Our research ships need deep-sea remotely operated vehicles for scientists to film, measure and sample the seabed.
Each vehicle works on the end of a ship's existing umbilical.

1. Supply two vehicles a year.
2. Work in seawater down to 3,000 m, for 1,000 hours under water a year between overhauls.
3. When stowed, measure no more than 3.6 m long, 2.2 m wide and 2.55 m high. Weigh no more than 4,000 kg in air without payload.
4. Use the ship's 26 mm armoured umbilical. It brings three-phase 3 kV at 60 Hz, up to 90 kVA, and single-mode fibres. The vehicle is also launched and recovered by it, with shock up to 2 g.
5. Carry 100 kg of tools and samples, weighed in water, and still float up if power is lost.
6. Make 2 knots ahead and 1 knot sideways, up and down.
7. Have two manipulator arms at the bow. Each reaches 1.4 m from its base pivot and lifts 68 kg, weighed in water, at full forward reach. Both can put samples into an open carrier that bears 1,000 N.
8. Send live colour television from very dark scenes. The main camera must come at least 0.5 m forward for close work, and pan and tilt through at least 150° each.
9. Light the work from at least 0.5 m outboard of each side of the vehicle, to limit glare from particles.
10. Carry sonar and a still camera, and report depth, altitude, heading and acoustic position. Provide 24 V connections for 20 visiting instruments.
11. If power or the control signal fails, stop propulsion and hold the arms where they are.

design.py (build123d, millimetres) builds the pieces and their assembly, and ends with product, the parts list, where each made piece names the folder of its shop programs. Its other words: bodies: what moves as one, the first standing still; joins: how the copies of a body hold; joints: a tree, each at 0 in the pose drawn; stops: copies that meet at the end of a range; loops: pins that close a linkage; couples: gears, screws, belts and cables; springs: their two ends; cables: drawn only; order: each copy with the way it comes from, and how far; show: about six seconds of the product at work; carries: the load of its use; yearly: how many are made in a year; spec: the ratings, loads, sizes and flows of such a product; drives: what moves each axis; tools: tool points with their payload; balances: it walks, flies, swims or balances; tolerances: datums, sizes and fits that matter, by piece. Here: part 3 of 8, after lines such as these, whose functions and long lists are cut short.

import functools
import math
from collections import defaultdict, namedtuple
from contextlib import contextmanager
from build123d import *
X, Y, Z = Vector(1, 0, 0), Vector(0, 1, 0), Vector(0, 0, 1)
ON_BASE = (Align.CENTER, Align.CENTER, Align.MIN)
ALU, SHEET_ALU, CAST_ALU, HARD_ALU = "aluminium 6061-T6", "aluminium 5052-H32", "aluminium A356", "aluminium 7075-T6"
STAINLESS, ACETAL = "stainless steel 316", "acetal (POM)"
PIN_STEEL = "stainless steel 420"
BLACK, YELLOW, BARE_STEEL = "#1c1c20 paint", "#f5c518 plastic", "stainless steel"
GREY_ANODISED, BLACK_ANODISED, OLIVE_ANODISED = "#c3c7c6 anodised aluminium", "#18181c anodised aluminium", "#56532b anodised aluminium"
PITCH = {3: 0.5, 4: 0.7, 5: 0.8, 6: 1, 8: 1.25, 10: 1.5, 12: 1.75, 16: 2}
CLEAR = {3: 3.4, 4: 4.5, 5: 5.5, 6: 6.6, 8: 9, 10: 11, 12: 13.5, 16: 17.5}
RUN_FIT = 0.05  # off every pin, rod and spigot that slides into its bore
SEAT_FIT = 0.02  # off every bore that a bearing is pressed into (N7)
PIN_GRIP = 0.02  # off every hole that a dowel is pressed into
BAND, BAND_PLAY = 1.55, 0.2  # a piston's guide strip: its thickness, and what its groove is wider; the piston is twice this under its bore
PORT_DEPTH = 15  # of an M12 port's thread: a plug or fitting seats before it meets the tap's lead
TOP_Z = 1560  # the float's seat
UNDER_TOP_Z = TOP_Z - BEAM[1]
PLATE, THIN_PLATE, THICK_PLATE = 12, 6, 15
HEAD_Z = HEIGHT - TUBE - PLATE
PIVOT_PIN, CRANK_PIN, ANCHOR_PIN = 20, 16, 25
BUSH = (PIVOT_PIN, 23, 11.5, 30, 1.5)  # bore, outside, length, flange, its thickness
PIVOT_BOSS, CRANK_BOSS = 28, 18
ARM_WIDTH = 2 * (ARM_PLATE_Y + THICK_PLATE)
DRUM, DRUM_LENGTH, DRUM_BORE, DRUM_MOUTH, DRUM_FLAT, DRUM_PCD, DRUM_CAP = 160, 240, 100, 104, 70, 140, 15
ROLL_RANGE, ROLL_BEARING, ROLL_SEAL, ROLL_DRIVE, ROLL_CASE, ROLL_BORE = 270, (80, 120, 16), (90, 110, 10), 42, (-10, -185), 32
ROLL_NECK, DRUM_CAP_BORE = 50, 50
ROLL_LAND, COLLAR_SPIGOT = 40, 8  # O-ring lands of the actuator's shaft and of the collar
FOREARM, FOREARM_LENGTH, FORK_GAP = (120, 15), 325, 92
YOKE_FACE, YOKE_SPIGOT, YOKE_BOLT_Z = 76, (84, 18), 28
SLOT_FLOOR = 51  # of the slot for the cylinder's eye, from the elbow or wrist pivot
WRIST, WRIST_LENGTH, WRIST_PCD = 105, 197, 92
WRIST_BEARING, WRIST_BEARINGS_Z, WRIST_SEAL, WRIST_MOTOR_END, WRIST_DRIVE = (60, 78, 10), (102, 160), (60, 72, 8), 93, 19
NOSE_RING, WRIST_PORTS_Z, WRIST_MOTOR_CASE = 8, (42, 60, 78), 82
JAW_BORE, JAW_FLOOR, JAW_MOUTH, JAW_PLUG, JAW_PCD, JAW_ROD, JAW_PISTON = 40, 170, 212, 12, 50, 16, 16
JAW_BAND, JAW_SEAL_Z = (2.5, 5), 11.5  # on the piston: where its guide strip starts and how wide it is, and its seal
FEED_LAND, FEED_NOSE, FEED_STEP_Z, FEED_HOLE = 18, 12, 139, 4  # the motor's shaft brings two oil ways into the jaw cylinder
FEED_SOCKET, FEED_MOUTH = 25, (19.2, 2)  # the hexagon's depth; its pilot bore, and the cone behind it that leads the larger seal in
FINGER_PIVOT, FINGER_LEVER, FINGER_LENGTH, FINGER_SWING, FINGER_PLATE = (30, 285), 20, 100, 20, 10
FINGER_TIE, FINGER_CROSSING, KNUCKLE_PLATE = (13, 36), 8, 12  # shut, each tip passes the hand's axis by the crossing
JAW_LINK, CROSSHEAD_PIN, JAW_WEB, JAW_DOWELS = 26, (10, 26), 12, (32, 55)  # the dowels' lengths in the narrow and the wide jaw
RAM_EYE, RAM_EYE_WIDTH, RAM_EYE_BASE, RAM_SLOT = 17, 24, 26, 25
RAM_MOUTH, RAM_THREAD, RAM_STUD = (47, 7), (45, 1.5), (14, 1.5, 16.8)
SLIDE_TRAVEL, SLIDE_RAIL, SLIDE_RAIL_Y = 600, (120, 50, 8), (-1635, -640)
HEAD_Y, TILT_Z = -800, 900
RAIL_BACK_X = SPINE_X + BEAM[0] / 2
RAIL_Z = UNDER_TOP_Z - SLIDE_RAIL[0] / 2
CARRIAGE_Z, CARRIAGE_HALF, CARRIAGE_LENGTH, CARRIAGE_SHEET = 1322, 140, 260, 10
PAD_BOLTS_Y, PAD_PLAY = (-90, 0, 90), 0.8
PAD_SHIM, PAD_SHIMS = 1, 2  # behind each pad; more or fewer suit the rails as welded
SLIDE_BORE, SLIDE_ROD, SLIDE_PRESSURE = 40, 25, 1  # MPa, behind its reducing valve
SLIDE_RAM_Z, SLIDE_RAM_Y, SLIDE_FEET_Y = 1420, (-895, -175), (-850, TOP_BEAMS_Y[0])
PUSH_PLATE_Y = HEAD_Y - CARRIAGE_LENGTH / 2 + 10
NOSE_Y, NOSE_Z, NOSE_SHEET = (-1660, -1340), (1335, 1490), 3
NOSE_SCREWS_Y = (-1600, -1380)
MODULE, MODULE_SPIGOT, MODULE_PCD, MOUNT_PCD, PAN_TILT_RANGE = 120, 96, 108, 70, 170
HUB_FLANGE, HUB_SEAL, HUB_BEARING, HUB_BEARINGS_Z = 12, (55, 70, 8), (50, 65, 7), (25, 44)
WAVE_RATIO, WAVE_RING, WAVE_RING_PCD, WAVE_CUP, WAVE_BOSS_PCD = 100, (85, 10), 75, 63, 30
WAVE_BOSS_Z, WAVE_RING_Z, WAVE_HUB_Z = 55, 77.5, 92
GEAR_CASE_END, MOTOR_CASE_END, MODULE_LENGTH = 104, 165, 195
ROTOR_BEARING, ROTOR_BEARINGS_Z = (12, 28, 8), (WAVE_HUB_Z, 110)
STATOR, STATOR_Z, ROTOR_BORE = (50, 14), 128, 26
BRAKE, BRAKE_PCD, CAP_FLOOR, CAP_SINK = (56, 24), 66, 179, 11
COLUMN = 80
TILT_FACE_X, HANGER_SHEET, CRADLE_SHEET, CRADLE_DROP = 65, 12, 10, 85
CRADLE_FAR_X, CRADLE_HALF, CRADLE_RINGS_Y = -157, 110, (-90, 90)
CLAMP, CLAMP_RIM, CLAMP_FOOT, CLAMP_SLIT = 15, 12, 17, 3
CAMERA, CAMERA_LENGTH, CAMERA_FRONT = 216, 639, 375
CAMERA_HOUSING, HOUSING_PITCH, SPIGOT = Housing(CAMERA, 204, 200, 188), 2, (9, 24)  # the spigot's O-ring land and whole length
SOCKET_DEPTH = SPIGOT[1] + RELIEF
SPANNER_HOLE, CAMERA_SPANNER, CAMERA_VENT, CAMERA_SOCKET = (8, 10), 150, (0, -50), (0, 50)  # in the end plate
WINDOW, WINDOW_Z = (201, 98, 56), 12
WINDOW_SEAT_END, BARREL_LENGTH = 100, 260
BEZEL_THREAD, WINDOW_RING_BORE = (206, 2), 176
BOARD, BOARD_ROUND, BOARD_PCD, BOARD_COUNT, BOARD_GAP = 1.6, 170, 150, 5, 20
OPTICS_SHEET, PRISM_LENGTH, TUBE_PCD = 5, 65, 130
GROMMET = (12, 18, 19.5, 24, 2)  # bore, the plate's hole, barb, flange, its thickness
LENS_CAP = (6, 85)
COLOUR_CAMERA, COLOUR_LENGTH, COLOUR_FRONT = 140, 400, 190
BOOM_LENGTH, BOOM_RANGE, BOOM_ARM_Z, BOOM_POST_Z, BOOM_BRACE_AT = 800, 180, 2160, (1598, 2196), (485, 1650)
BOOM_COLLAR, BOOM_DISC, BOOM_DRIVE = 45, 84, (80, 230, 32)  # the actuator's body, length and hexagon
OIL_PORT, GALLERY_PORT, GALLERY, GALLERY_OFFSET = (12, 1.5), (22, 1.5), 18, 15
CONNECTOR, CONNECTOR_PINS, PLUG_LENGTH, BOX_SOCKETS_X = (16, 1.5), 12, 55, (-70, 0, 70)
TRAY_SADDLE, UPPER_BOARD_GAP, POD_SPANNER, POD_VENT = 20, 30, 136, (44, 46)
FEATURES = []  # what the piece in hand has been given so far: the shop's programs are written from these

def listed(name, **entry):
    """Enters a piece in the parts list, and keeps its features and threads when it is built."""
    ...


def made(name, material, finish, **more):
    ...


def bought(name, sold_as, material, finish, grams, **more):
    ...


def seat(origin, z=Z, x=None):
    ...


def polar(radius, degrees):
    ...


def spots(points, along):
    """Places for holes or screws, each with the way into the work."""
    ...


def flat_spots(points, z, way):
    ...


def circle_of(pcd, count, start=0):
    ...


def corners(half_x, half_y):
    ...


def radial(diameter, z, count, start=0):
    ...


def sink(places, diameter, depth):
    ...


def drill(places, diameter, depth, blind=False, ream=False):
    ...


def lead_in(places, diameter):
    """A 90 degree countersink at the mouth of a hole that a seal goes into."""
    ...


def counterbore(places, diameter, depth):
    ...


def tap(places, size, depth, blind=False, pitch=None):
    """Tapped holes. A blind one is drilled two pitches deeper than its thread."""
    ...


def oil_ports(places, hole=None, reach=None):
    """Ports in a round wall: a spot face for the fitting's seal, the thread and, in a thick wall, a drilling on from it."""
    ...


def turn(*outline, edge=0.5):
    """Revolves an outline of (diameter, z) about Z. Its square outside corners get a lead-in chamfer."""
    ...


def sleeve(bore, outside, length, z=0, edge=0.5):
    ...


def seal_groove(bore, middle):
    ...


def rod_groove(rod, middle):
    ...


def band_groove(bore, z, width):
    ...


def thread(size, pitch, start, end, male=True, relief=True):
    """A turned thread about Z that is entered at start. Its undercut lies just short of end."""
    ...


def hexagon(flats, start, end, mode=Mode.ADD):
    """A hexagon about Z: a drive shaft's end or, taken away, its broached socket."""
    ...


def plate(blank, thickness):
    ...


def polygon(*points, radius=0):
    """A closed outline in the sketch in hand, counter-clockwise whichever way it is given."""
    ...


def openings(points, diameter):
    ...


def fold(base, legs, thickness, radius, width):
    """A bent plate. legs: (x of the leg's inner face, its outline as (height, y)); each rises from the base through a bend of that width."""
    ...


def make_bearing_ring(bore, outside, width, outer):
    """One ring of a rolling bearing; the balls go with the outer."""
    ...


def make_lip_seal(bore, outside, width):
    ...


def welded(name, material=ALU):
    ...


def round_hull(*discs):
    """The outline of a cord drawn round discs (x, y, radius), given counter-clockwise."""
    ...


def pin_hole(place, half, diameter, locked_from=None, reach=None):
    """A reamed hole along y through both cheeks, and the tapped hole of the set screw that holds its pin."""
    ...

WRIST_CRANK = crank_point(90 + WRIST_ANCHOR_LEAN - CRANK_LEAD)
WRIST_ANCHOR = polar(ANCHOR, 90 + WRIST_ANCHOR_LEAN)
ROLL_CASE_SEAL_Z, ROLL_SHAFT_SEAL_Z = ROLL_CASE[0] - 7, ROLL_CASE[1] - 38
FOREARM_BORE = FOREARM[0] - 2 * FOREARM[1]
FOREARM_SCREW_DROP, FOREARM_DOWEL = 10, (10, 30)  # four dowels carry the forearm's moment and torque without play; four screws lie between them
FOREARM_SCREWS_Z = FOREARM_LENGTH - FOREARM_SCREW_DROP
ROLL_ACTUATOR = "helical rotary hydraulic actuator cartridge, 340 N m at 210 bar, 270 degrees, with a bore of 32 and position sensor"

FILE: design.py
@bought("Roll actuator case", ROLL_ACTUATOR, "alloy steel", "blackened steel", 4200)
def make_roll_actuator_case():
    (top, low), land = ROLL_CASE, DRUM_MOUTH - RUN_FIT
    with BuildPart() as case:
        turn((ROLL_BORE, top), (land, top), (land, top - 14), (DRUM_BORE - 2, top - 14), (DRUM_BORE - 2, low), (ROLL_NECK + 0.1, low), (ROLL_NECK + 0.1, low + 10), (60.1, low + 10), (60.1, top - 30), (ROLL_BORE, top - 30), edge=1)
        seal_groove(DRUM_MOUTH, ROLL_CASE_SEAL_Z)
        tap(flat_spots(circle_of(70, 4), top, -1), 8, 18)
    return case.part


@bought("Roll actuator shaft", ROLL_ACTUATOR, "alloy steel", BARE_STEEL, 1900)
def make_roll_actuator_shaft():
    top, low = ROLL_CASE
    with BuildPart() as shaft:
        turn((0, top - 30.1), (60, top - 30.1), (60, low + 10.1), (ROLL_NECK, low + 10.1), (ROLL_NECK, low - 5), (0, low - 5))
        hexagon(ROLL_DRIVE - RUN_FIT, low - 30, low - 5)
        turn((0, low - 30), (ROLL_LAND - RUN_FIT, low - 30), (ROLL_LAND - RUN_FIT, low - 43), (0, low - 43))
        seal_groove(ROLL_LAND, ROLL_SHAFT_SEAL_Z)
        sink(flat_spots([(0, 0)], top, -1), ROLL_BORE, top - low + 43)
    return shaft.part


ROLL_BEARING_NAME = "crossed roller bearing {} x {} x {}".format(*ROLL_BEARING)


@bought("Roll bearing inner ring", ROLL_BEARING_NAME, "bearing steel", "steel", 230)
def make_roll_bearing_inner_ring():
    return make_bearing_ring(*ROLL_BEARING, outer=False)


@bought("Roll bearing outer ring", ROLL_BEARING_NAME, "bearing steel", "steel", 470)
def make_roll_bearing_outer_ring():
    return make_bearing_ring(*ROLL_BEARING, outer=True)


@bought("Roll bearing nut", "bearing lock nut KM16, M80 x 2", "steel", "steel", 400)
def make_roll_bearing_nut():
    with BuildPart() as nut:
        turn((80, 0), (93, 0), (105, 4), (105, 15), (80, 15))
        thread(80, 2, 0, 15, male=False, relief=False)
        with PolarLocations(52.5, 4):
            Box(7, 8, 15, align=ON_BASE, mode=Mode.SUBTRACT)
    return nut.part


@bought("Roll seal", "rotary shaft seal {} x {} x {}, nbr".format(*ROLL_SEAL), "rubber", "black rubber", 30)
def make_roll_seal():
    return make_lip_seal(*ROLL_SEAL)


@made("Forearm tube", ALU, GREY_ANODISED)
def make_forearm_tube():
    """About the wrist pivot: cut away like a pen's nib, and forked for the yoke."""
    r, nose = FOREARM[0] / 2, PIVOT_BOSS + 2
    with BuildPart() as tube:
        sleeve(FOREARM_BORE, FOREARM[0], FOREARM_LENGTH + nose + 1, -nose - 1, edge=0)
        FEATURES.append(dict(kind="sawn", section={"type": "tube", "d": FOREARM[0], "wall": FOREARM[1]}, start=-nose - 1, length=FOREARM_LENGTH, mitres=(0, 0)))
        with BuildSketch(Plane.XZ):
            round_hull((0, 0, nose), (r + 1, 225, 0), (r + 1, FOREARM_LENGTH + 1, 0), (-r - 1, FOREARM_LENGTH + 1, 0), (-r - 1, 70, 0))
        extrude(amount=ARM_WIDTH / 2, both=True, mode=Mode.INTERSECT)
        with BuildSketch(Plane.YZ):
            RectangleRounded(FORK_GAP, 180, 12)
        extrude(amount=r + 1, both=True, mode=Mode.SUBTRACT)
        with BuildSketch(Plane.YZ):
            RectangleRounded(58, 360, 28)
        extrude(amount=r + 1, mode=Mode.SUBTRACT)
        for way in (1, -1):
            with BuildSketch(Plane.XZ.offset(way * ARM_WIDTH / 2)):
                with Locations((0, 130)):
                    SlotOverall(130, 26, rotation=90)
            extrude(amount=1.5, both=True, mode=Mode.SUBTRACT)
        drill(spots([(0, ARM_WIDTH / 2, 0)], -Y), BUSH[1], ARM_WIDTH, ream=True)
        drill(spots([(WRIST_ANCHOR[0], ARM_WIDTH / 2, WRIST_ANCHOR[1])], -Y), ANCHOR_PIN, ARM_WIDTH, ream=True)
        counterbore(radial(FOREARM[0], FOREARM_SCREWS_Z, 2), 15, r - ARM_WIDTH / 2)
        drill(radial(ARM_WIDTH, FOREARM_SCREWS_Z, 4), CLEAR[8], FOREARM[1] - 2)
        drill(radial(FOREARM[0], FOREARM_SCREWS_Z, 4, 45), FOREARM_DOWEL[0], FOREARM[1] + 1, ream=True)
    return tube.part


YOKE_HALF = FORK_GAP / 2 - BUSH[4] - 0.1
WRIST_SCREW_Z = YOKE_SPIGOT[1] / 2


@made("Wrist yoke", ALU, "#dfe2dc anodised aluminium")
def make_wrist_yoke():
    spigot, length = YOKE_SPIGOT[0] - RUN_FIT, YOKE_SPIGOT[1]
    with BuildPart() as yoke:
        with BuildSketch(Plane.XZ):
            round_hull((0, 0, PIVOT_BOSS), (SLOT_FLOOR, -52, 0), (YOKE_FACE, -52, 0), (YOKE_FACE, 52, 0), (*WRIST_CRANK, CRANK_BOSS))
        extrude(amount=YOKE_HALF, both=True)
        with BuildSketch(Plane.YZ.offset(YOKE_FACE)):
            Circle(spigot / 2)
        extrude(amount=length)
        with Locations((SLOT_FLOOR, 0, 0)):
            Box(100, RAM_SLOT, 200, align=(Align.MAX, Align.CENTER, Align.CENTER), mode=Mode.SUBTRACT)
        drill(spots([(YOKE_FACE + length, 0, way * YOKE_BOLT_Z) for way in (1, -1)], -X), CLEAR[10], YOKE_FACE + length - SLOT_FLOOR)
        tap([(Vector(YOKE_FACE + WRIST_SCREW_Z, y, z), -Vector(0, y, z).normalized()) for y, z in circle_of(spigot, 4, 45)], 6, 12, blind=True)
        pin_hole((0, 0), YOKE_HALF, PIVOT_PIN, 180, PIVOT_BOSS)
        pin_hole(WRIST_CRANK, YOKE_HALF, CRANK_PIN, 135, CRANK_BOSS)
    return yoke.part


# ---------------------------------------------------------------- wrist and hand: z runs from the yoke's face, the jaws open along x

NOSE_SCREWS, JAW_SCREWS = circle_of(WRIST_PCD, 4, 45), [(x, y) for x, y in circle_of(JAW_PCD, 8) if abs(y) > JAW_WEB]
JAW_FACE = JAW_MOUTH + JAW_WEB
LEVER_POINT = (FINGER_PIVOT[0] - FINGER_LEVER, FINGER_PIVOT[1])  # with the jaws half open
CROSSHEAD_Z = LEVER_POINT[1] - JAW_LINK - CROSSHEAD_PIN[1]
JAW_TRAVEL = FINGER_LEVER * math.sin(math.radians(FINGER_SWING))
JAW_PISTON_Z = (JAW_FLOOR + JAW_MOUTH - JAW_PLUG - JAW_PISTON) / 2
JAW_TAIL_Z, WRIST_CASE_SEAL_Z = JAW_PISTON_Z - 20, WRIST_MOTOR_END - 4.5
JAW_ROD_SEAL_Z, JAW_WIPER_Z = JAW_MOUTH + 2, JAW_FACE - 3
FEED_SEALS = ((FEED_LAND, FEED_STEP_Z - 10), (FEED_NOSE, FEED_STEP_Z + 5))  # the oil that opens the jaws comes out between them


@made("Wrist housing", ALU, BLACK_ANODISED)
def make_wrist_housing():
    bore, rib = YOKE_SPIGOT[0], WRIST_BEARINGS_Z[0]
    with BuildPart() as housing:
        turn((bore, 0), (WRIST + 5, 0), (WRIST + 5, 25), (WRIST, 28), (WRIST, WRIST_LENGTH), (WRIST_BEARING[1] - SEAT_FIT, WRIST_LENGTH), (WRIST_BEARING[1] - SEAT_FIT, rib), (72, rib), (72, WRIST_MOTOR_END + 2), (bore, WRIST_MOTOR_END + 2), edge=0.8)
        drill(radial(WRIST + 5, WRIST_SCREW_Z, 4, 45), CLEAR[6], 14)
        drill([port for z in WRIST_PORTS_Z for port in radial(WRIST, z, 2, 90)], 9, 12)  # for four hoses, the drain and the resolver's lead
        tap(flat_spots(NOSE_SCREWS, WRIST_LENGTH, -1), 5, 14, blind=True)
    return housing.part


@made("Wrist nose", ALU, BLACK_ANODISED)
def make_wrist_nose():
    back, front, spigot = WRIST_BEARINGS_Z[1] + WRIST_BEARING[2], WRIST_LENGTH + NOSE_RING, WRIST_BEARING[1] - SEAT_FIT - RUN_FIT
    with BuildPart() as nose:
        turn((72, back), (spigot, back), (spigot, WRIST_LENGTH), (WRIST, WRIST_LENGTH), (WRIST, front), (WRIST_SEAL[1], front), (WRIST_SEAL[1], front - 9), (62, front - 9), (62, back + 4), (72, back + 4))
        seal_groove(WRIST_BEARING[1], back + 14)
        drill(flat_spots(NOSE_SCREWS, front, -1), CLEAR[5], NOSE_RING)
    return nose.part


WRIST_MOTOR = "orbital hydraulic motor cartridge 80 cm3, 205 N m at 210 bar, with oil feed-through, case drain port and resolver"


@bought("Wrist motor case", WRIST_MOTOR, "alloy steel", "blackened steel", 2300)
def make_wrist_motor_case():
    """Its case is open to the bearings' room in front of it; the arm's drain line keeps both at the reservoir's pressure."""
    back, land, end = YOKE_SPIGOT[1], YOKE_SPIGOT[0] - RUN_FIT, WRIST_MOTOR_END
    with BuildPart() as case:
        turn((0, back), (WRIST_MOTOR_CASE, back), (WRIST_MOTOR_CASE, end - 9), (land, end - 9), (land, end), (30.1, end), (30.1, back + 60), (50.1, back + 60), (50.1, back + 30), (0, back + 30), edge=1)
        seal_groove(YOKE_SPIGOT[0], WRIST_CASE_SEAL_Z)
        tap(flat_spots([(way * YOKE_BOLT_Z, 0) for way in (1, -1)], back, 1), 10, 16)
    return case.part

@bought("Wrist motor shaft", WRIST_MOTOR, "alloy steel", BARE_STEEL, 600)
def make_wrist_motor_shaft():
    back, root, tip, land, nose = YOKE_SPIGOT[1] + 30, WRIST_MOTOR_END + 27, FEED_STEP_Z + 9, FEED_LAND - RUN_FIT, FEED_NOSE - RUN_FIT
    with BuildPart() as shaft:
        turn((0, back), (50, back), (50, back + 29.9), (30, back + 29.9), (30, WRIST_MOTOR_END + 2), (0, WRIST_MOTOR_END + 2))
        hexagon(WRIST_DRIVE - RUN_FIT, WRIST_MOTOR_END + 2, root)
        turn((0, root), (land, root), (land, FEED_STEP_Z - 5), (nose, FEED_STEP_Z - 5), (nose, tip), (0, tip))
        for diameter, z in FEED_SEALS:
            seal_groove(diameter, z)
        sink(flat_spots([(0, 0)], tip, -1), FEED_HOLE, 8)
        sink(radial(FEED_NOSE, FEED_STEP_Z - 2.5, 1), 3, 4)
    return shaft.part


WRIST_BEARING_NAME = "stainless thin-section ball bearing {} x {} x {}".format(*WRIST_BEARING)


@bought("Wrist bearing inner ring", WRIST_BEARING_NAME, PIN_STEEL, BARE_STEEL, 40)
def make_wrist_bearing_inner_ring():
    return make_bearing_ring(*WRIST_BEARING, outer=False)


@bought("Wrist bearing outer ring", WRIST_BEARING_NAME, PIN_STEEL, BARE_STEEL, 70)
def make_wrist_bearing_outer_ring():
    return make_bearing_ring(*WRIST_BEARING, outer=True)


@bought("Wrist seal", "rotary shaft seal {} x {} x {}, nbr".format(*WRIST_SEAL), "rubber", "black rubber", 10)
def make_wrist_seal():
    return make_lip_seal(*WRIST_SEAL)


@made("Jaw cylinder", STAINLESS, BARE_STEEL)
def make_jaw_cylinder():
    seat_d, back = WRIST_BEARING[0], WRIST_MOTOR_END + 4
    collar = WRIST_BEARINGS_Z[0] + WRIST_BEARING[2], WRIST_BEARINGS_Z[1]
    with BuildPart() as cylinder:
        turn((FEED_MOUTH[0], back), (seat_d, back), (seat_d, collar[0]), (65, collar[0]), (65, collar[1]), (seat_d, collar[1]), (seat_d, JAW_MOUTH), (JAW_BORE, JAW_MOUTH), (JAW_BORE, JAW_FLOOR),
             (0, JAW_FLOOR), (0, FEED_STEP_Z), (FEED_LAND, FEED_STEP_Z), (FEED_LAND, back + FEED_SOCKET + FEED_MOUTH[1]), (FEED_MOUTH[0], back + FEED_SOCKET))
        drill(flat_spots([(0, 0)], JAW_FLOOR, -1), FEED_NOSE, JAW_FLOOR - FEED_STEP_Z, ream=True)
        lead_in(flat_spots([(0, 0)], JAW_FLOOR, -1) + flat_spots([(0, 0)], FEED_STEP_Z, 1), FEED_NOSE)
        hexagon(WRIST_DRIVE, back, back + FEED_SOCKET, Mode.SUBTRACT)
        drill(flat_spots([(10, 0)], JAW_FLOOR, -1), FEED_HOLE, JAW_FLOOR - FEED_STEP_Z + 4, blind=True)  # to the room behind the piston
        with Locations(seat((10, 0, FEED_STEP_Z - 4), -Z)):
            Cone(FEED_HOLE / 2, 0, 0.3 * FEED_HOLE, align=ON_BASE, mode=Mode.SUBTRACT)
        tap(flat_spots(JAW_SCREWS, JAW_MOUTH, -1), 5, 11, blind=True)
    return cylinder.part


@made("Jaw piston", PIN_STEEL, BARE_STEEL)
def make_jaw_piston():
    """The oil that closes the jaws passes up its tail, and out in front of the piston."""
    z, front, rod, tail, (size, pitch, length) = JAW_PISTON_Z, JAW_PISTON_Z + JAW_PISTON, JAW_ROD - RUN_FIT, FEED_NOSE - RUN_FIT, RAM_STUD
    with BuildPart() as piston:
        turn((0, JAW_TAIL_Z), (tail, JAW_TAIL_Z), (tail, z), (JAW_BORE - 2 * BAND_PLAY, z), (JAW_BORE - 2 * BAND_PLAY, front), (rod, front), (rod, CROSSHEAD_Z), (size, CROSSHEAD_Z), (size, CROSSHEAD_Z + length), (0, CROSSHEAD_Z + length))
        seal_groove(FEED_NOSE, JAW_TAIL_Z + 3.5)
        band_groove(JAW_BORE, z + JAW_BAND[0], JAW_BAND[1])
        seal_groove(JAW_BORE, z + JAW_SEAL_Z)
        thread(size, pitch, CROSSHEAD_Z + length, CROSSHEAD_Z)
        drill(flat_spots([(0, 0)], JAW_TAIL_Z, 1), FEED_HOLE, front + 5 - JAW_TAIL_Z, blind=True)
        drill(radial(JAW_ROD, front + 2.5, 1), 3, JAW_ROD)
    return piston.part


@made("Jaw head", HARD_ALU, GREY_ANODISED)
def make_jaw_head():
    (x, z), plug, back = FINGER_PIVOT, JAW_BORE - RUN_FIT, JAW_MOUTH - JAW_PLUG
    with BuildPart() as head:
        turn((JAW_ROD, back + 6.5), (JAW_ROD + 1, back + 6), (22, back + 6), (22, back), (plug - 1, back), (plug, back + 0.5), (plug, JAW_MOUTH), (96, JAW_MOUTH), (96, JAW_FACE), (JAW_ROD, JAW_FACE), edge=0)
        seal_groove(JAW_BORE, JAW_MOUTH - JAW_PLUG / 2)
        rod_groove(JAW_ROD, JAW_ROD_SEAL_Z)
        rod_groove(JAW_ROD, JAW_WIPER_Z)
        with BuildSketch(Plane.XZ):
            with Locations((x, z), (-x, z)):
                Circle(10)
                Rectangle(20, z - JAW_FACE, align=(Align.CENTER, Align.MAX))
        extrude(amount=JAW_WEB / 2, both=True)
        drill(flat_spots(JAW_SCREWS, JAW_MOUTH, 1), CLEAR[5], JAW_WEB)
        drill(spots([(way * x, JAW_WEB / 2, z) for way in (1, -1)], -Y), 10.03, JAW_WEB, ream=True)
    return head.part


@made("Crosshead", HARD_ALU, GREY_ANODISED)
def make_crosshead():
    x, z = CROSSHEAD_PIN
    with BuildPart() as crosshead:
        with BuildSketch(Plane.XZ):
            round_hull((-x - 8, 0, 0), (x + 8, 0, 0), (x, z, 8), (-x, z, 8))
        extrude(amount=JAW_WEB, both=True)
        with Locations((0, 0, z - 9)):
            Box(50, JAW_WEB + 0.5, 30, align=ON_BASE, mode=Mode.SUBTRACT)
        tap(flat_spots([(0, 0)], 0, 1), RAM_STUD[0], z - 9, pitch=RAM_STUD[1])
        drill(spots([(way * x, JAW_WEB, z) for way in (1, -1)], -Y), 8 - PIN_GRIP, 2 * JAW_WEB, ream=True)
    return crosshead.part


@made("Jaw link", STAINLESS, BARE_STEEL)
def make_jaw_link():
    with BuildPart() as link:
        with BuildSketch() as blank:
            with Locations((0, JAW_LINK / 2)):
                SlotCenterToCenter(JAW_LINK, 16, rotation=90)
        plate(blank, JAW_WEB)
        drill(flat_spots([(0, 0), (0, JAW_LINK)], JAW_WEB, -1), 8.03, JAW_WEB, ream=True)
    return link.part


def finger_plate(outline, thickness):
    """About its pivot, with the jaws shut. Three dowels tie it to its fellows: the pivot, the link's pin and one more."""
    lever = polar(FINGER_LEVER, 180 + FINGER_SWING)
    with BuildPart() as finger:
        with BuildSketch() as blank:
            polygon(*outline, radius=2)
            round_hull((0, 0, 11), (*lever, 8))
        plate(blank, thickness)
        drill(flat_spots([(0, 0)], thickness, -1), 10 - PIN_GRIP, thickness, ream=True)
        drill(flat_spots([lever, FINGER_TIE], thickness, -1), 8 - PIN_GRIP, thickness, ream=True)
    return finger.part


@made("Finger", STAINLESS, BARE_STEEL)
def make_finger():
    """An angular hook. One jaw's two close between the other's."""
    tip = -FINGER_PIVOT[0] - FINGER_CROSSING
    back = (8, -4), (27, 30), (27, 58), (-8, FINGER_LENGTH - 4), (tip, FINGER_LENGTH + 4)
    palm = (tip, FINGER_LENGTH - 8), (-18, FINGER_LENGTH - 20), (1, 52), (1, 36), (-9, 2)
    return finger_plate(back + palm, FINGER_PLATE)


@made("Knuckle", STAINLESS, BARE_STEEL)
def make_knuckle():
    """Sets the wide jaw's fingers out, to pass the narrow jaw's."""
    return finger_plate(((8, -4), (27, 30), (27, 46), (1, 46), (1, 36), (-9, 2)), KNUCKLE_PLATE)


# ---------------------------------------------------------------- camera slide

@welded("Slide rail")
def make_slide_rail():
    deep, wide, wall = SLIDE_RAIL
    length = SLIDE_RAIL_Y[1] - SLIDE_RAIL_Y[0]
    with BuildPart() as rail:
        with BuildSketch():
            Rectangle(deep, wide, align=(Align.CENTER, Align.MIN))
            with Locations((0, wall)):
                Rectangle(deep - 2 * wall, wide, align=(Align.CENTER, Align.MIN), mode=Mode.SUBTRACT)
        extrude(amount=length)
        FEATURES.append(dict(kind="sawn", section={"type": "channel", "w": deep, "h": wide, "wall": wall}, length=length, mitres=(0, 0)))
        tap(spots([(0, 0, y - SLIDE_RAIL_Y[0]) for y in NOSE_SCREWS_Y], Y), 6, wall)
    return rail.part


def leg_outline(low, high, half_width, holes, hole, radius=10):
    """A bent leg as (height, y), with rounded free corners."""
    with BuildSketch() as leg:
        polygon((low, -half_width), (high, -half_width), (high, half_width), (low, half_width))
        fillet(leg.vertices().group_by(Axis.X)[-1], radius)
        if holes:
            openings(holes, hole)
    return leg


@welded("Carriage", SHEET_ALU)
def make_carriage():
    bend = 16
    leg = leg_outline(CARRIAGE_SHEET + bend, RAIL_Z + 45 - CARRIAGE_Z, CARRIAGE_LENGTH / 2, [(RAIL_Z - CARRIAGE_Z, y) for y in PAD_BOLTS_Y], CLEAR[8])
    with BuildPart() as carriage:
        with BuildSketch() as base:
            Rectangle(2 * (CARRIAGE_HALF - bend), CARRIAGE_LENGTH)
            openings(circle_of(MOUNT_PCD, 4, 45), CLEAR[8])
        fold(base, [(CARRIAGE_HALF, leg), (-CARRIAGE_HALF, leg)], CARRIAGE_SHEET, bend, CARRIAGE_LENGTH)
    return carriage.part


@welded("Push plate")
def make_push_plate():
    with BuildPart() as push:
        with BuildSketch() as blank:
            Rectangle(2 * CARRIAGE_HALF, 70)
            openings([(0, 0)], CLEAR[16])
        plate(blank, PLATE)
    return push.part


PAD_WIDTH = RAIL_BACK_X - SLIDE_RAIL[2] - PAD_PLAY / 2 - CARRIAGE_HALF - CARRIAGE_SHEET - PAD_SHIMS * PAD_SHIM
PAD_LENGTH = CARRIAGE_LENGTH - 20


@made("Slide pad", ACETAL, "white plastic")
def make_slide_pad():
    with BuildPart() as pad:
        with BuildSketch():
            Rectangle(SLIDE_RAIL[0] - 2 * SLIDE_RAIL[2] - PAD_PLAY, PAD_LENGTH)
            chamfer(vertices(), 4)
        extrude(amount=PAD_WIDTH)
        tap(flat_spots([(0, y) for y in PAD_BOLTS_Y], 0, 1), 8, 24, blind=True)
    return pad.part


@made("Pad shim", STAINLESS, BARE_STEEL)
def make_pad_shim():
    with BuildPart() as shim:
        with BuildSketch() as blank:
            RectangleRounded(80, PAD_LENGTH, 4)
            openings([(0, y) for y in PAD_BOLTS_Y], CLEAR[8])
        plate(blank, PAD_SHIM)
    return shim.part


@welded("Slide nose", SHEET_ALU)
def make_slide_nose():
    bend, height = 24, NOSE_Z[1] - NOSE_Z[0]
    leg = leg_outline(NOSE_SHEET + bend, NOSE_Y[1] - NOSE_Y[0], height / 2, [(y - NOSE_Y[0], sum(NOSE_Z) / 2 - RAIL_Z) for y in NOSE_SCREWS_Y], CLEAR[6])
    with BuildPart() as nose:
        with BuildSketch() as base:
            Rectangle(2 * (RAIL_BACK_X - bend), height)
        fold(base, [(RAIL_BACK_X, leg), (-RAIL_BACK_X, leg)], NOSE_SHEET, bend, height)
    return nose.part


SLIDE_RAM = f"subsea hydraulic cylinder {SLIDE_BORE}/{SLIDE_ROD} x {SLIDE_TRAVEL}, foot mounted, low-friction seals, with position sensor"


@bought("Slide cylinder barrel", SLIDE_RAM, STAINLESS, BARE_STEEL, 6000)
def make_slide_cylinder_barrel():
    """z runs forward from the cylinder's closed end."""
    length = SLIDE_RAM_Y[1] - SLIDE_RAM_Y[0]
    feet = [SLIDE_RAM_Y[1] - y for y in SLIDE_FEET_Y]
    with BuildPart() as barrel:
        turn((0, 0), (50, 0), (50, length), (SLIDE_ROD + 0.1, length), (SLIDE_ROD + 0.1, 60 + SLIDE_TRAVEL), (SLIDE_BORE, 60 + SLIDE_TRAVEL), (SLIDE_BORE, 30), (0, 30), edge=1)
        with Locations(*[(21, 0, z) for z in feet]):
            Box(UNDER_TOP_Z - SLIDE_RAM_Z - 21, 30, 40, align=(Align.MIN, Align.CENTER, Align.CENTER))
        tap(spots([(UNDER_TOP_Z - SLIDE_RAM_Z, 0, z) for z in feet], -X), 10, 23)
    return barrel.part


@bought("Slide cylinder rod", SLIDE_RAM, STAINLESS, "chrome", 2900)
def make_slide_cylinder_rod():
    end = SLIDE_RAM_Y[1] - PUSH_PLATE_Y - PLATE
    with BuildPart() as rod:
        turn((0, 30), (SLIDE_BORE - 0.1, 30), (SLIDE_BORE - 0.1, 60), (SLIDE_ROD, 60), (SLIDE_ROD, end), (16, end), (16, end + 35), (0, end + 35))
        thread(16, 2, end + 35, end, relief=False)
    return rod.part


# ---------------------------------------------------------------- pan and tilt modules

MODULE_SCREWS, MOUNT_SCREWS = circle_of(MODULE_PCD, 4), circle_of(MOUNT_PCD, 4, 45)
WAVE_SCREWS, BOSS_HOLES = circle_of(WAVE_RING_PCD, 6, 15), circle_of(WAVE_BOSS_PCD, 8)
BOSS_DOWELS, BOSS_DOWEL = BOSS_HOLES[::4], (5, 16)  # they carry the torque from the cup to the hub
BOSS_SCREWS = [hole for hole in BOSS_HOLES if hole not in BOSS_DOWELS]
HUB_END = HUB_BEARINGS_Z[1] + HUB_BEARING[2]
WAVE_RING_TOP = WAVE_RING_Z + WAVE_RING[1]
ROTOR_COLLAR = ROTOR_BEARINGS_Z[1] + ROTOR_BEARING[2]
BRAKE_Z = CAP_FLOOR - BRAKE[1]
ROTOR_FLATS = ((5, WAVE_RING_Z, WAVE_HUB_Z), (3.4, BRAKE_Z - 1, CAP_FLOOR))  # for the wave generator's set screw, and for the brake's hub


@made("Output hub", ALU, BLACK_ANODISED)
def make_output_hub():
    with BuildPart() as hub:
        turn((0, 0), (90, 0), (90, HUB_FLANGE), (HUB_SEAL[0], HUB_FLANGE), (HUB_SEAL[0], HUB_BEARINGS_Z[0]), (HUB_BEARING[0], HUB_BEARINGS_Z[0]), (HUB_BEARING[0], HUB_END), (0, HUB_END), edge=0.4)
        tap(flat_spots(MOUNT_SCREWS, 0, 1), 8, HUB_FLANGE)
        tap(flat_spots(BOSS_SCREWS, HUB_END, -1), 5, 13, blind=True)
        drill(flat_spots(BOSS_DOWELS, HUB_END, -1), BOSS_DOWEL[0] - PIN_GRIP, 9, blind=True, ream=True)
    return hub.part


@made("Bearing clamp", STAINLESS, BARE_STEEL)
def make_bearing_clamp():
    with BuildPart() as disc:
        turn((0, HUB_END), (54, HUB_END), (54, WAVE_BOSS_Z), (20 - RUN_FIT, WAVE_BOSS_Z), (20 - RUN_FIT, WAVE_BOSS_Z + 3), (0, WAVE_BOSS_Z + 3), edge=0.3)
        drill(flat_spots(BOSS_SCREWS, WAVE_BOSS_Z, -1), CLEAR[5], WAVE_BOSS_Z - HUB_END)
        drill(flat_spots(BOSS_DOWELS, WAVE_BOSS_Z, -1), BOSS_DOWEL[0], WAVE_BOSS_Z - HUB_END, ream=True)
    return disc.part


@made("Gear case", ALU, BLACK_ANODISED)
def make_gear_case():
    front, (first, second), seat_d, width = HUB_FLANGE + 1, HUB_BEARINGS_Z, HUB_BEARING[1] - SEAT_FIT, HUB_BEARING[2]
    with BuildPart() as case:
        turn((HUB_SEAL[1], front), (MODULE, front), (MODULE, GEAR_CASE_END), (MODULE_SPIGOT, GEAR_CASE_END), (MODULE_SPIGOT, WAVE_RING_TOP - 4), (WAVE_RING[0] + RUN_FIT, WAVE_RING_TOP - 4), (WAVE_RING[0] + RUN_FIT, WAVE_RING_Z),
             (seat_d, WAVE_RING_Z), (seat_d, second), (61, second), (61, first + width), (seat_d, first + width), (seat_d, first - 1), (HUB_SEAL[1], first - 1))
        tap(flat_spots(WAVE_SCREWS, WAVE_RING_Z, -1), 4, 12, blind=True)
        tap(flat_spots(MODULE_SCREWS, GEAR_CASE_END, -1), 5, 12, blind=True)
    return case.part


@made("Motor case", ALU, BLACK_ANODISED)
def make_motor_case():
    spigot, (first, second), seat_d, width = MODULE_SPIGOT - RUN_FIT, ROTOR_BEARINGS_Z, ROTOR_BEARING[1] - SEAT_FIT / 2, ROTOR_BEARING[2]
    with BuildPart() as case:
        turn((seat_d, first + 1), (spigot, first + 1), (spigot, GEAR_CASE_END), (MODULE, GEAR_CASE_END), (MODULE, MOTOR_CASE_END), (MODULE_SPIGOT, MOTOR_CASE_END), (MODULE_SPIGOT, STATOR_Z + STATOR[1] + 2),
             (STATOR[0] + 0.05, STATOR_Z + STATOR[1] + 2), (STATOR[0] + 0.05, STATOR_Z), (47.5, STATOR_Z), (47.5, second + width + 2), (seat_d, second + width + 2), (seat_d, second), (24, second), (24, first + width), (seat_d, first + width), edge=0.4)
        seal_groove(MODULE_SPIGOT, GEAR_CASE_END - 5)
        drill(flat_spots(MODULE_SCREWS, MOTOR_CASE_END, -1), CLEAR[5], MOTOR_CASE_END - GEAR_CASE_END)
    return case.part


CAP_TURN, CAP_FLAT = 22.5, MODULE / 2 - 1.5  # the connector's flat lies between two screws
MODULE_PORT = spots([(0, CAP_FLAT, CAP_FLOOR - 2)], -Y)
MODULE_OIL_PORTS = radial(MODULE, CAP_FLOOR - 3, 2)  # a compensator's oil comes in at one, and goes on or is bled at the other


@made("Module cap", ALU, BLACK_ANODISED)
def make_module_cap():
    spigot, lip, bolts = MODULE_SPIGOT - RUN_FIT, MOTOR_CASE_END - 10, flat_spots(circle_of(MODULE_PCD, 4, -CAP_TURN), MODULE_LENGTH, -1)
    with BuildPart() as cap:
        turn((82, lip), (spigot, lip), (spigot, MOTOR_CASE_END), (MODULE, MOTOR_CASE_END), (MODULE, MODULE_LENGTH), (0, MODULE_LENGTH), (0, CAP_FLOOR + 6), (26, CAP_FLOOR + 6), (26, CAP_FLOOR), (82, CAP_FLOOR))
        seal_groove(MODULE_SPIGOT, lip + 5)
        with Locations((0, CAP_FLAT, MODULE_LENGTH)):
            Box(MODULE, 5, MODULE, align=(Align.CENTER, Align.MIN, Align.CENTER), mode=Mode.SUBTRACT)
        drill(bolts, CLEAR[5], MODULE_LENGTH - MOTOR_CASE_END)
        counterbore(bolts, 9, CAP_SINK)
        tap(flat_spots(circle_of(MOUNT_PCD, 4, 45 - CAP_TURN), MODULE_LENGTH, -1), 8, 10.5, blind=True)
        tap(flat_spots(circle_of(BRAKE_PCD, 2, -CAP_TURN), CAP_FLOOR, 1), 4, 9, blind=True)
        tap(MODULE_PORT, CONNECTOR[0], 19.5, pitch=CONNECTOR[1])
        oil_ports(MODULE_OIL_PORTS)
    return cap.part


@made("Rotor shaft", STAINLESS, BARE_STEEL)
def make_rotor_shaft():
    seat_d, rotor, end = ROTOR_BEARING[0], ROTOR_BORE - 0.03, STATOR_Z + STATOR[1] + 4
    with BuildPart() as shaft:
        turn((0, WAVE_RING_Z + 1), (10.98, WAVE_RING_Z + 1), (10.98, WAVE_HUB_Z + 0.5), (seat_d, WAVE_HUB_Z + 0.5), (seat_d, ROTOR_COLLAR), (16, ROTOR_COLLAR), (16, STATOR_Z - 5), (29, STATOR_Z - 5), (29, STATOR_Z - 2),
             (rotor, STATOR_Z - 2), (rotor, end), (7.98, end), (7.98, CAP_FLOOR - 2), (0, CAP_FLOOR - 2), edge=0.3)
        for x, low, high in ROTOR_FLATS:
            with Locations((x, 0, low)):
                Box(3, 12, high - low, align=(Align.MIN, Align.CENTER, Align.MIN), mode=Mode.SUBTRACT)
    return shaft.part


WAVE_GEAR = f"strain wave reducer, cup type, size 25, ratio {WAVE_RATIO}, 67 N m, cup on six screws and two dowels"


@bought("Circular spline", WAVE_GEAR, "cast iron", "grey steel", 200)
def make_circular_spline():
    with BuildPart() as ring:
        sleeve(WAVE_CUP + 0.5, *WAVE_RING, z=WAVE_RING_Z)
        drill(flat_spots(WAVE_SCREWS, WAVE_RING_TOP, -1), CLEAR[4], WAVE_RING[1])
    return ring.part


@bought("Flexspline", WAVE_GEAR, "alloy steel", "bright steel", 75)
def make_flexspline():
    z = WAVE_BOSS_Z
    with BuildPart() as cup:
        turn((20, z), (40, z), (40, z + 0.5), (WAVE_CUP - 5, z + 0.5), (WAVE_CUP, z + 3), (WAVE_CUP, WAVE_RING_TOP), (WAVE_CUP - 2, WAVE_RING_TOP), (WAVE_CUP - 2, z + 3.5), (WAVE_CUP - 6, z + 1.5), (40, z + 1.5), (40, z + 5), (20, z + 5), edge=0)
        drill(flat_spots(BOSS_SCREWS, z + 5, -1), CLEAR[5], 5)
        drill(flat_spots(BOSS_DOWELS, z + 5, -1), BOSS_DOWEL[0], 5, ream=True)
    return cup.part


@bought("Wave generator", WAVE_GEAR, "bearing steel", "bright steel", 150)
def make_wave_generator():
    with BuildPart() as plug:
        turn((11, WAVE_RING_Z), (WAVE_CUP - 2.4, WAVE_RING_Z), (WAVE_CUP - 2.4, WAVE_RING_TOP - 0.3), (20, WAVE_RING_TOP - 0.3), (20, WAVE_HUB_Z - 0.4), (16, WAVE_HUB_Z - 0.4), (16, WAVE_HUB_Z), (11, WAVE_HUB_Z), edge=0)
        tap(radial(20, WAVE_HUB_Z - 2.5, 1), 3, 5)
    return plug.part


TORQUE_MOTOR = "frameless torque motor 50 x 14, bore 26, 0.42 N m, 48 V"


@bought("Stator", TORQUE_MOTOR, "laminated silicon steel", "copper", 114)
def make_stator():
    (outside, stack), z = STATOR, STATOR_Z
    with BuildPart() as stator:
        turn((35, z - 4), (46, z - 4), (46, z), (outside, z), (outside, z + stack), (46, z + stack), (46, z + stack + 4), (35, z + stack + 4), edge=0)
    return stator.part


@bought("Rotor", TORQUE_MOTOR, "steel ring with neodymium magnets", "nickel", 49)
def make_rotor():
    with BuildPart() as rotor:
        sleeve(ROTOR_BORE, 33.8, STATOR[1] + 4, STATOR_Z - 2, edge=0.2)
    return rotor.part


SPRING_BRAKE = "spring-applied brake 24 V 6 W, 0.5 N m, with absolute multi-turn encoder that needs no battery, for use in oil"


@bought("Brake body", SPRING_BRAKE, "steel", "zinc steel", 260)
def make_brake_body():
    with BuildPart() as body:
        turn((16.2, BRAKE_Z), (BRAKE[0], BRAKE_Z), (BRAKE[0], CAP_FLOOR - 4), (76, CAP_FLOOR - 4), (76, CAP_FLOOR), (24, CAP_FLOOR), (24, CAP_FLOOR + 4), (0, CAP_FLOOR + 4), (0, CAP_FLOOR), (16.2, CAP_FLOOR),
             (16.2, BRAKE_Z + 6.2), (44, BRAKE_Z + 6.2), (44, BRAKE_Z + 3), (16.2, BRAKE_Z + 3), edge=0)
        drill(flat_spots(circle_of(BRAKE_PCD, 2), CAP_FLOOR, -1), CLEAR[4], 4)
    return body.part


@bought("Brake disc", SPRING_BRAKE, "steel", "dark grey steel", 40)
def make_brake_disc():
    with BuildPart() as disc:
        turn((8, BRAKE_Z + 1), (16, BRAKE_Z + 1), (16, BRAKE_Z + 3.1), (42, BRAKE_Z + 3.1), (42, BRAKE_Z + 6.1), (16, BRAKE_Z + 6.1), (16, CAP_FLOOR - 1), (8, CAP_FLOOR - 1), edge=0)
        with Locations((ROTOR_FLATS[1][0] + 0.02, 0, BRAKE_Z + 1)):
            Box(1.5, 6, BRAKE[1] - 2, align=(Align.MIN, Align.CENTER, Align.MIN))
    return disc.part


HUB_BEARING_NAME = "thin-section ball bearing {} x {} x {}".format(*HUB_BEARING)


@bought("Hub bearing inner ring", HUB_BEARING_NAME, "bearing steel", "steel", 20)
def make_hub_bearing_inner_ring():
    return make_bearing_ring(*HUB_BEARING, outer=False)


@bought("Hub bearing outer ring", HUB_BEARING_NAME, "bearing steel", "steel", 35)
def make_hub_bearing_outer_ring():
    return make_bearing_ring(*HUB_BEARING, outer=True)


@listed("Rotor bearing inner ring", bought="BEARING 6001")
def make_rotor_bearing_inner_ring():
    return make_bearing_ring(*ROTOR_BEARING, outer=False)


@listed("Rotor bearing outer ring", bought="BEARING 6001")
def make_rotor_bearing_outer_ring():
    return make_bearing_ring(*ROTOR_BEARING, outer=True)


@bought("Hub seal", "rotary shaft seal {} x {} x {}, nbr".format(*HUB_SEAL), "rubber", "black rubber", 12)
def make_hub_seal():
    return make_lip_seal(*HUB_SEAL)


@made("Pan column", ALU, BLACK_ANODISED)
def make_pan_column():
    with BuildPart() as column:
        sleeve(40, 100, COLUMN, edge=1)
        drill(flat_spots(MOUNT_SCREWS, COLUMN, -1), CLEAR[8], COLUMN)
    return column.part


HANGER_Z = CARRIAGE_Z - MODULE_LENGTH - COLUMN
TILT_BACK_X = TILT_FACE_X - MODULE_LENGTH


@made("Tilt hanger", SHEET_ALU, BLACK)
def make_tilt_hanger():
    """Upside down: its base lies against the pan column, and its leg carries the tilt module by the cap."""
    bend, drop, half, pad = 24, HANGER_Z - TILT_Z, 45, MOUNT_PCD / 2 + 17
    with BuildSketch() as leg:
        polygon((HANGER_SHEET + bend, -half), (drop, -half), (drop, half), (HANGER_SHEET + bend, half))
        with Locations((drop, 0)):
            Circle(pad)
            openings(MOUNT_SCREWS, CLEAR[8])
    with BuildPart() as hanger:
        with BuildSketch() as base:
            polygon((TILT_BACK_X + bend, -half), (0, -half), (0, half), (TILT_BACK_X + bend, half))
            Circle(pad)
            openings(MOUNT_SCREWS, CLEAR[8])
        fold(base, [(TILT_BACK_X, leg)], HANGER_SHEET, bend, 2 * half)
    return hanger.part


def clamp_feet(diameter):
    return round(diameter / 7)


@made("Camera cradle", SHEET_ALU, BLACK)
def make_camera_cradle():
    bend, half, axis = 16, 45, CRADLE_DROP + CRADLE_SHEET

    def leg(camera, holes):
        with BuildSketch() as outline:
            low = CRADLE_SHEET + bend
            polygon((low, -half), (low + 15, -half), (axis - 45, -CRADLE_HALF), (axis + 45, -CRADLE_HALF), (axis + 45, CRADLE_HALF), (axis - 45, CRADLE_HALF), (low + 15, half), (low, half))
            fillet(outline.vertices().filter_by(lambda v: abs(v.Y) > half + 1), 8)
            with Locations((axis, 0)):
                openings(corners(clamp_feet(camera), CRADLE_RINGS_Y[1]), CLEAR[6])
                openings(*holes)
        return outline

    near, far = leg(CAMERA, (MOUNT_SCREWS, CLEAR[8])), leg(COLOUR_CAMERA, ([(0, 0)], 50))
    with BuildPart() as cradle:
        with BuildSketch() as base:
            polygon((CRADLE_FAR_X + bend, -half), (TILT_FACE_X - bend, -half), (TILT_FACE_X - bend, half), (CRADLE_FAR_X + bend, half))
        fold(base, [(TILT_FACE_X, near), (CRADLE_FAR_X, far)], CRADLE_SHEET, bend, 2 * half)
    return cradle.part


def clamp_screw_y(diameter):
    return diameter / 2 + CLAMP_RIM + 7


def split_clamp(diameter):
    """A ring about Z with a foot toward -y, and a slit toward +y that a screw draws shut."""
    r, feet = diameter / 2, clamp_feet(diameter)
    with BuildPart() as clamp:
        with BuildSketch() as blank:
            Circle(r + CLAMP_RIM)
            polygon((-feet - 12, -r - CLAMP_FOOT), (feet + 12, -r - CLAMP_FOOT), (feet + 20, -0.6 * r), (-feet - 20, -0.6 * r))
            with Locations((0, clamp_screw_y(diameter) - 8)):
                RectangleRounded(34, 34, 3)
                Rectangle(CLAMP_SLIT, 80, mode=Mode.SUBTRACT)
            Circle(r, mode=Mode.SUBTRACT)
        plate(blank, CLAMP)
        tap(spots([(x, -r - CLAMP_FOOT, CLAMP / 2) for x in (feet, -feet)], Y), 6, 12, blind=True)
        drill(spots([(17, clamp_screw_y(diameter), CLAMP / 2)], -X), CLEAR[6], 17 - CLAMP_SLIT / 2)
        tap(spots([(-17, clamp_screw_y(diameter), CLAMP / 2)], X), 6, 17 - CLAMP_SLIT / 2)
    return clamp.part


@made("Camera clamp", ALU, BLACK_ANODISED)
def make_camera_clamp():
    return split_clamp(CAMERA)


@made("Colour camera clamp", ALU, "#e0b818 anodised aluminium")
def make_colour_camera_clamp():
    return split_clamp(COLOUR_CAMERA)


# ---------------------------------------------------------------- main camera

def spigot(housing, z):
    """Outline of the male half of a housing joint, from its shoulder at z forward: O-ring land, then thread.

    The seal lies outside the thread, so the sea presses the socket onto the spigot, and the thread stays dry."""
    land = housing.land - 0.1
    return (housing.outside, z), (land, z), (land, z - SPIGOT[0]), (housing.thread, z - SPIGOT[0]), (housing.thread, z - SPIGOT[1])


def spigot_features(housing, z):
    thread(housing.thread, HOUSING_PITCH, z - SPIGOT[1], z - SPIGOT[0])
    seal_groove(housing.land, z + SPIGOT_SEAL_Z)


def socket(housing, z):
    """Outline of the female half, from its mouth at z forward, with a cone that leads the O-ring in."""
    step_z, floor = z - SPIGOT[0] - 0.5, z - SOCKET_DEPTH
    return (housing.outside, z), (housing.land + 1.2, z), (housing.land, z - 2), (housing.land, step_z), (housing.thread, step_z), (housing.thread, floor), (housing.bore, floor)


def socket_thread(housing, z):
    thread(housing.thread, HOUSING_PITCH, z - SPIGOT[0] - 0.5, z - SOCKET_DEPTH, male=False)


def end_plate_holes(z, thickness, spanner, vent):
    """Two holes for a pin spanner, and the port by which the closed housing is tested under vacuum and vented."""
    drill(flat_spots(circle_of(spanner, 2), z, -1), *SPANNER_HOLE, blind=True)
    tap(flat_spots([vent], z, -1), OIL_PORT[0], PORT_DEPTH, blind=True, pitch=OIL_PORT[1])
    drill(flat_spots([vent], z, -1), 5, thickness)


def housing_barrel(housing):
    with BuildPart() as barrel:
        turn(*spigot(housing, 0)[::-1], *socket(housing, BARREL_LENGTH), (housing.bore, -SPIGOT[1]))
        spigot_features(housing, 0)
        socket_thread(housing, BARREL_LENGTH)
    return barrel.part


WINDOW_LAND, SPIGOT_SEAL_Z = 9, -SPIGOT[0] / 2
WINDOW_END = WINDOW_Z + WINDOW[2]
CAMERA_BACK = WINDOW_SEAT_END + 2 * BARREL_LENGTH


@made("Window seat", HARD_ALU, OLIVE_ANODISED)
def make_window_seat():
    with BuildPart() as front:
        turn((BEZEL_THREAD[0], 0), (CAMERA, 0), *socket(CAMERA_HOUSING, WINDOW_SEAT_END), (WINDOW[1], WINDOW_SEAT_END - SOCKET_DEPTH), (WINDOW[1], WINDOW_END), (WINDOW[0] + 0.2, WINDOW_Z + WINDOW_LAND), (WINDOW[0] + 0.2, WINDOW_Z + 1), (BEZEL_THREAD[0], WINDOW_Z + 1))
        thread(*BEZEL_THREAD, 0, WINDOW_Z + 1, male=False)
        socket_thread(CAMERA_HOUSING, WINDOW_SEAT_END)
    return front.part


@made("Camera window", "acrylic", "clear")
def make_camera_window():
    with BuildPart() as window:
        turn((0, WINDOW_Z), (WINDOW[0], WINDOW_Z), (WINDOW[0], WINDOW_Z + WINDOW_LAND + 0.1), (WINDOW[1], WINDOW_END), (0, WINDOW_END))
        seal_groove(WINDOW[0], WINDOW_Z + 5)  # it seals near the surface; deeper down the sea seats the cone
    return window.part


@made("Window ring", HARD_ALU, OLIVE_ANODISED)
def make_window_ring():
    with BuildPart() as ring:
        sleeve(WINDOW_RING_BORE, BEZEL_THREAD[0], WINDOW_Z - 1, 1)
        thread(*BEZEL_THREAD, WINDOW_Z, 1, relief=False)
        drill(flat_spots(circle_of(190, 4), 1, 1), 5, 6, blind=True)  # for a pin spanner
    return ring.part


@made("Camera barrel", HARD_ALU, OLIVE_ANODISED)
def make_camera_barrel():
    return housing_barrel(CAMERA_HOUSING)


BOARD_POSTS = circle_of(BOARD_PCD, 3, 30)
END_PLATE_Z = CAMERA_BACK - SPIGOT[1]
OPTICS_Z = END_PLATE_Z - BOARD_COUNT * (BOARD_GAP + BOARD) - BOARD_GAP - OPTICS_SHEET
PRISM_BOLTS, OPTICS_HOLES = circle_of(60, 3, 90), circle_of(TUBE_PCD + 20, 3, 55)


@made("Camera end plate", HARD_ALU, OLIVE_ANODISED)
def make_camera_end_plate():
    with BuildPart() as end:
        turn((0, CAMERA_LENGTH), (CAMERA - 16, CAMERA_LENGTH), (CAMERA, CAMERA_LENGTH - 8), *spigot(CAMERA_HOUSING, CAMERA_BACK), (0, END_PLATE_Z))
        spigot_features(CAMERA_HOUSING, CAMERA_BACK)
        tap(flat_spots(BOARD_POSTS, END_PLATE_Z, 1), 4, 10, blind=True)
        tap(flat_spots([CAMERA_SOCKET], CAMERA_LENGTH, -1), 20, CAMERA_LENGTH - END_PLATE_Z, pitch=1.5)
        end_plate_holes(CAMERA_LENGTH, CAMERA_LENGTH - END_PLATE_Z, CAMERA_SPANNER, CAMERA_VENT)
    return end.part


@made("Optics plate", ALU, BLACK_ANODISED)
def make_optics_plate():
    with BuildPart() as disc:
        with BuildSketch() as blank:
            Circle(CAMERA_HOUSING.bore / 2 - 1)
            openings(BOARD_POSTS, CLEAR[4])
            openings(PRISM_BOLTS, CLEAR[5])
            openings(OPTICS_HOLES, GROMMET[1])
        plate(blank, OPTICS_SHEET)
    return disc.part


@bought("Grommet", f"push-in cable grommet, bore {GROMMET[0]}, for a hole of {GROMMET[1]} in a panel of {OPTICS_SHEET}", "rubber NBR", "black rubber", 2)
def make_grommet():
    bore, hole, barb, flange, lip = GROMMET
    with BuildPart() as grommet:
        turn((bore, -3), (hole - 1, -3), (barb, 0), (hole, 0), (hole, OPTICS_SHEET), (flange, OPTICS_SHEET), (flange, OPTICS_SHEET + lip), (bore, OPTICS_SHEET + lip))
    return grommet.part


def round_board():
    with BuildSketch() as blank:
        Circle(BOARD_ROUND / 2)
        openings(BOARD_POSTS, 4.3)
    extrude(blank.sketch, amount=BOARD)


@made("Camera board", "FR4", "green")
def make_camera_board():
    """The three tubes' preamplifiers."""
    with BuildPart() as board:
        round_board()
    return board.part


def camera_card(length, width):
    with BuildPart() as card:
        round_board()
        Box(length, width, BOARD + 10, align=ON_BASE)
    return card.part


@bought("Tube supply card", "supply card for three HARP tubes, 12 V 22 W in: heaters 6.3 V, guns and targets to 1.5 kV, beam control", "FR4", "green", 260)
def make_tube_supply_card():
    return camera_card(100, 90)


@bought("Scan card", "sync generator and deflection card for three 2/3 inch yokes, 12 V 20 W: line, field, focus and alignment", "FR4", "green", 220)
def make_scan_card():
    return camera_card(100, 80)


@bought("Video card", "RGB video processor card with zoom, focus and iris drives, 12 V 12 W, 0.7 V in at 75 ohm", "FR4", "green", 150)
def make_video_card():
    return camera_card(90, 80)


@bought("Fibre card", "single-mode fibre transceiver card for video and camera control, 12 V 4 W", "FR4", "green", 120)
def make_fibre_card():
    return camera_card(70, 60)


def board_post(length):
    with BuildPart() as post:
        hexagon(7, 0, length)
        turn((0, -8), (4, -8), (4, 0), (0, 0), edge=0)
        thread(4, PITCH[4], -8, 0, relief=False)
        tap(flat_spots([(0, 0)], length, -1), 4, 10)
    return post.part


@bought("Board post", f"hexagon standoff M4 x {BOARD_GAP}, male and female", "brass", "nickel", 6)
def make_board_post():
    return board_post(BOARD_GAP)

@bought("Long board post", f"hexagon standoff M4 x {UPPER_BOARD_GAP}, male and female", "brass", "nickel", 9)
def make_long_board_post():
    return board_post(UPPER_BOARD_GAP)


@bought("Prism block", "folding colour-splitting prism for three 2/3 inch pickup tubes, with lens mount", "glass", "black glass", 1400)
def make_prism_block():
    """z runs forward from the optics plate."""
    with BuildPart() as prism:
        with BuildSketch():
            Circle(42)
            with PolarLocations(TUBE_PCD / 4 + 10, 3, 90):
                RectangleRounded(TUBE_PCD / 2 + 20, 42, 8)
        extrude(amount=PRISM_LENGTH)
        tap(flat_spots(PRISM_BOLTS, 0, 1), 5, 12)
        tap(flat_spots([(0, 0)], PRISM_LENGTH, -1), 42, 8, pitch=0.75)
        tap(flat_spots(circle_of(TUBE_PCD, 3, 90), PRISM_LENGTH, -1), 25, 8, pitch=0.75)
    return prism.part


@bought("Zoom lens", "motor zoom lens 5.5 to 27.5 mm, F1.8", "glass", "black", 2600)
def make_zoom_lens():
    with BuildPart() as lens:
        turn((0, -6), (42, -6), (42, 0), (70, 0), (70, 130), (110, 150), (110, 300), (100, 300), (96, 290), (0, 296))
        thread(42, 0.75, -6, 0, relief=False)
    return lens.part


@bought("Pickup tube", "2/3 inch HARP pickup tube 18 x 108, in its deflection yoke", "glass", "copper", 220)
def make_pickup_tube():
    with BuildPart() as tube:
        turn((0, -6), (25, -6), (25, 0), (34, 0), (34, 85), (18, 85), (18, 102), (0, 102))
        thread(25, 0.75, -6, 0, relief=False)
    return tube.part


@bought("Camera connector", "subsea hybrid connector with two fibres and 12 V contacts, mated, 40 x 180, right-angled", STAINLESS, BARE_STEEL, 900)
def make_camera_connector():
    with BuildPart() as plug:
        turn((0, -20), (20, -20), (20, 0), (40, 0), (40, 60), (0, 60), edge=1)
        thread(20, 1.5, -20, 0, relief=False)
        with Locations(seat((0, 0, 38), Y)):
            Cylinder(18, 110, align=ON_BASE)
    return plug.part


def lens_cap(bore):
    wall, depth = LENS_CAP
    with BuildPart() as cap:
        turn((0, -wall - 4), (bore + 2 * wall - 8, -wall - 4), (bore + 2 * wall, -wall), (bore + 2 * wall, depth), (bore + 0.2, depth), (bore + 0.2, 0), (0, 0), edge=1)
    return cap.part


@made("Camera cap", "HDPE", "#2f7d54 plastic")
def make_camera_cap():
    return lens_cap(CAMERA)


@made("Colour camera cap", "HDPE", "#c8202a plastic")
def make_colour_camera_cap():
    return lens_cap(COLOUR_CAMERA + 20)


@bought("Colour camera", "subsea colour zoom camera 24 V 15 W, 3000 m", "aluminium", BLACK_ANODISED, 7500)
def make_colour_camera():
    hood = COLOUR_CAMERA + 20
    with BuildPart() as camera:
        turn((0, 14), (100, 20), (hood - 20, 0), (hood, 0), (hood, LENS_CAP[1]), (COLOUR_CAMERA, LENS_CAP[1]), (COLOUR_CAMERA, COLOUR_LENGTH - 30), (30, COLOUR_LENGTH - 30), (30, COLOUR_LENGTH), (0, COLOUR_LENGTH), edge=2)
    return camera.part


# ---------------------------------------------------------------- light booms, lamps and sensors

@welded("Boom foot")
def make_boom_foot():
    low, top, socket = TOP_Z + PLATE + 1, BOOM_POST_Z[0], BOOM_DRIVE[2]
    with BuildPart() as foot:
        turn((socket, low), (BOOM_DISC - 20, low), (BOOM_DISC - 20, top - PLATE), (BOOM_DISC, top - PLATE), (BOOM_DISC, top), (socket, top))
        hexagon(socket, low, top, Mode.SUBTRACT)
    return foot.part


BOOM_HEAD_TOP = HEAD_Z - BUSH[4] - 0.5


@welded("Boom head")
def make_boom_head():
    low = BOOM_POST_Z[1]
    with BuildPart() as head:
        turn((0, low), (BOOM_DISC, low), (BOOM_DISC, low + PLATE), (40, low + PLATE), (40, BOOM_HEAD_TOP), (0, BOOM_HEAD_TOP))
        tap(flat_spots([(0, 0)], BOOM_HEAD_TOP, -1), 16, BOOM_HEAD_TOP - low)
    return head.part


@bought("Boom pin", "shoulder screw 20 x 16, M16, ISO 7379, A4", STAINLESS, BARE_STEEL, 140)
def make_boom_pin():
    with BuildPart() as pin:
        turn((0, -20), (16, -20), (16, 0), (PIVOT_PIN - RUN_FIT, 0), (PIVOT_PIN - RUN_FIT, 16), (30, 16), (30, 30), (0, 30))
        thread(16, PITCH[16], -20, 0, relief=False)
        hexagon(10, 22, 30, Mode.SUBTRACT)
    return pin.part


BOOM_ACTUATOR = "subsea helical rotary hydraulic actuator, 340 N m at 210 bar, 180 degrees, with holding valve"
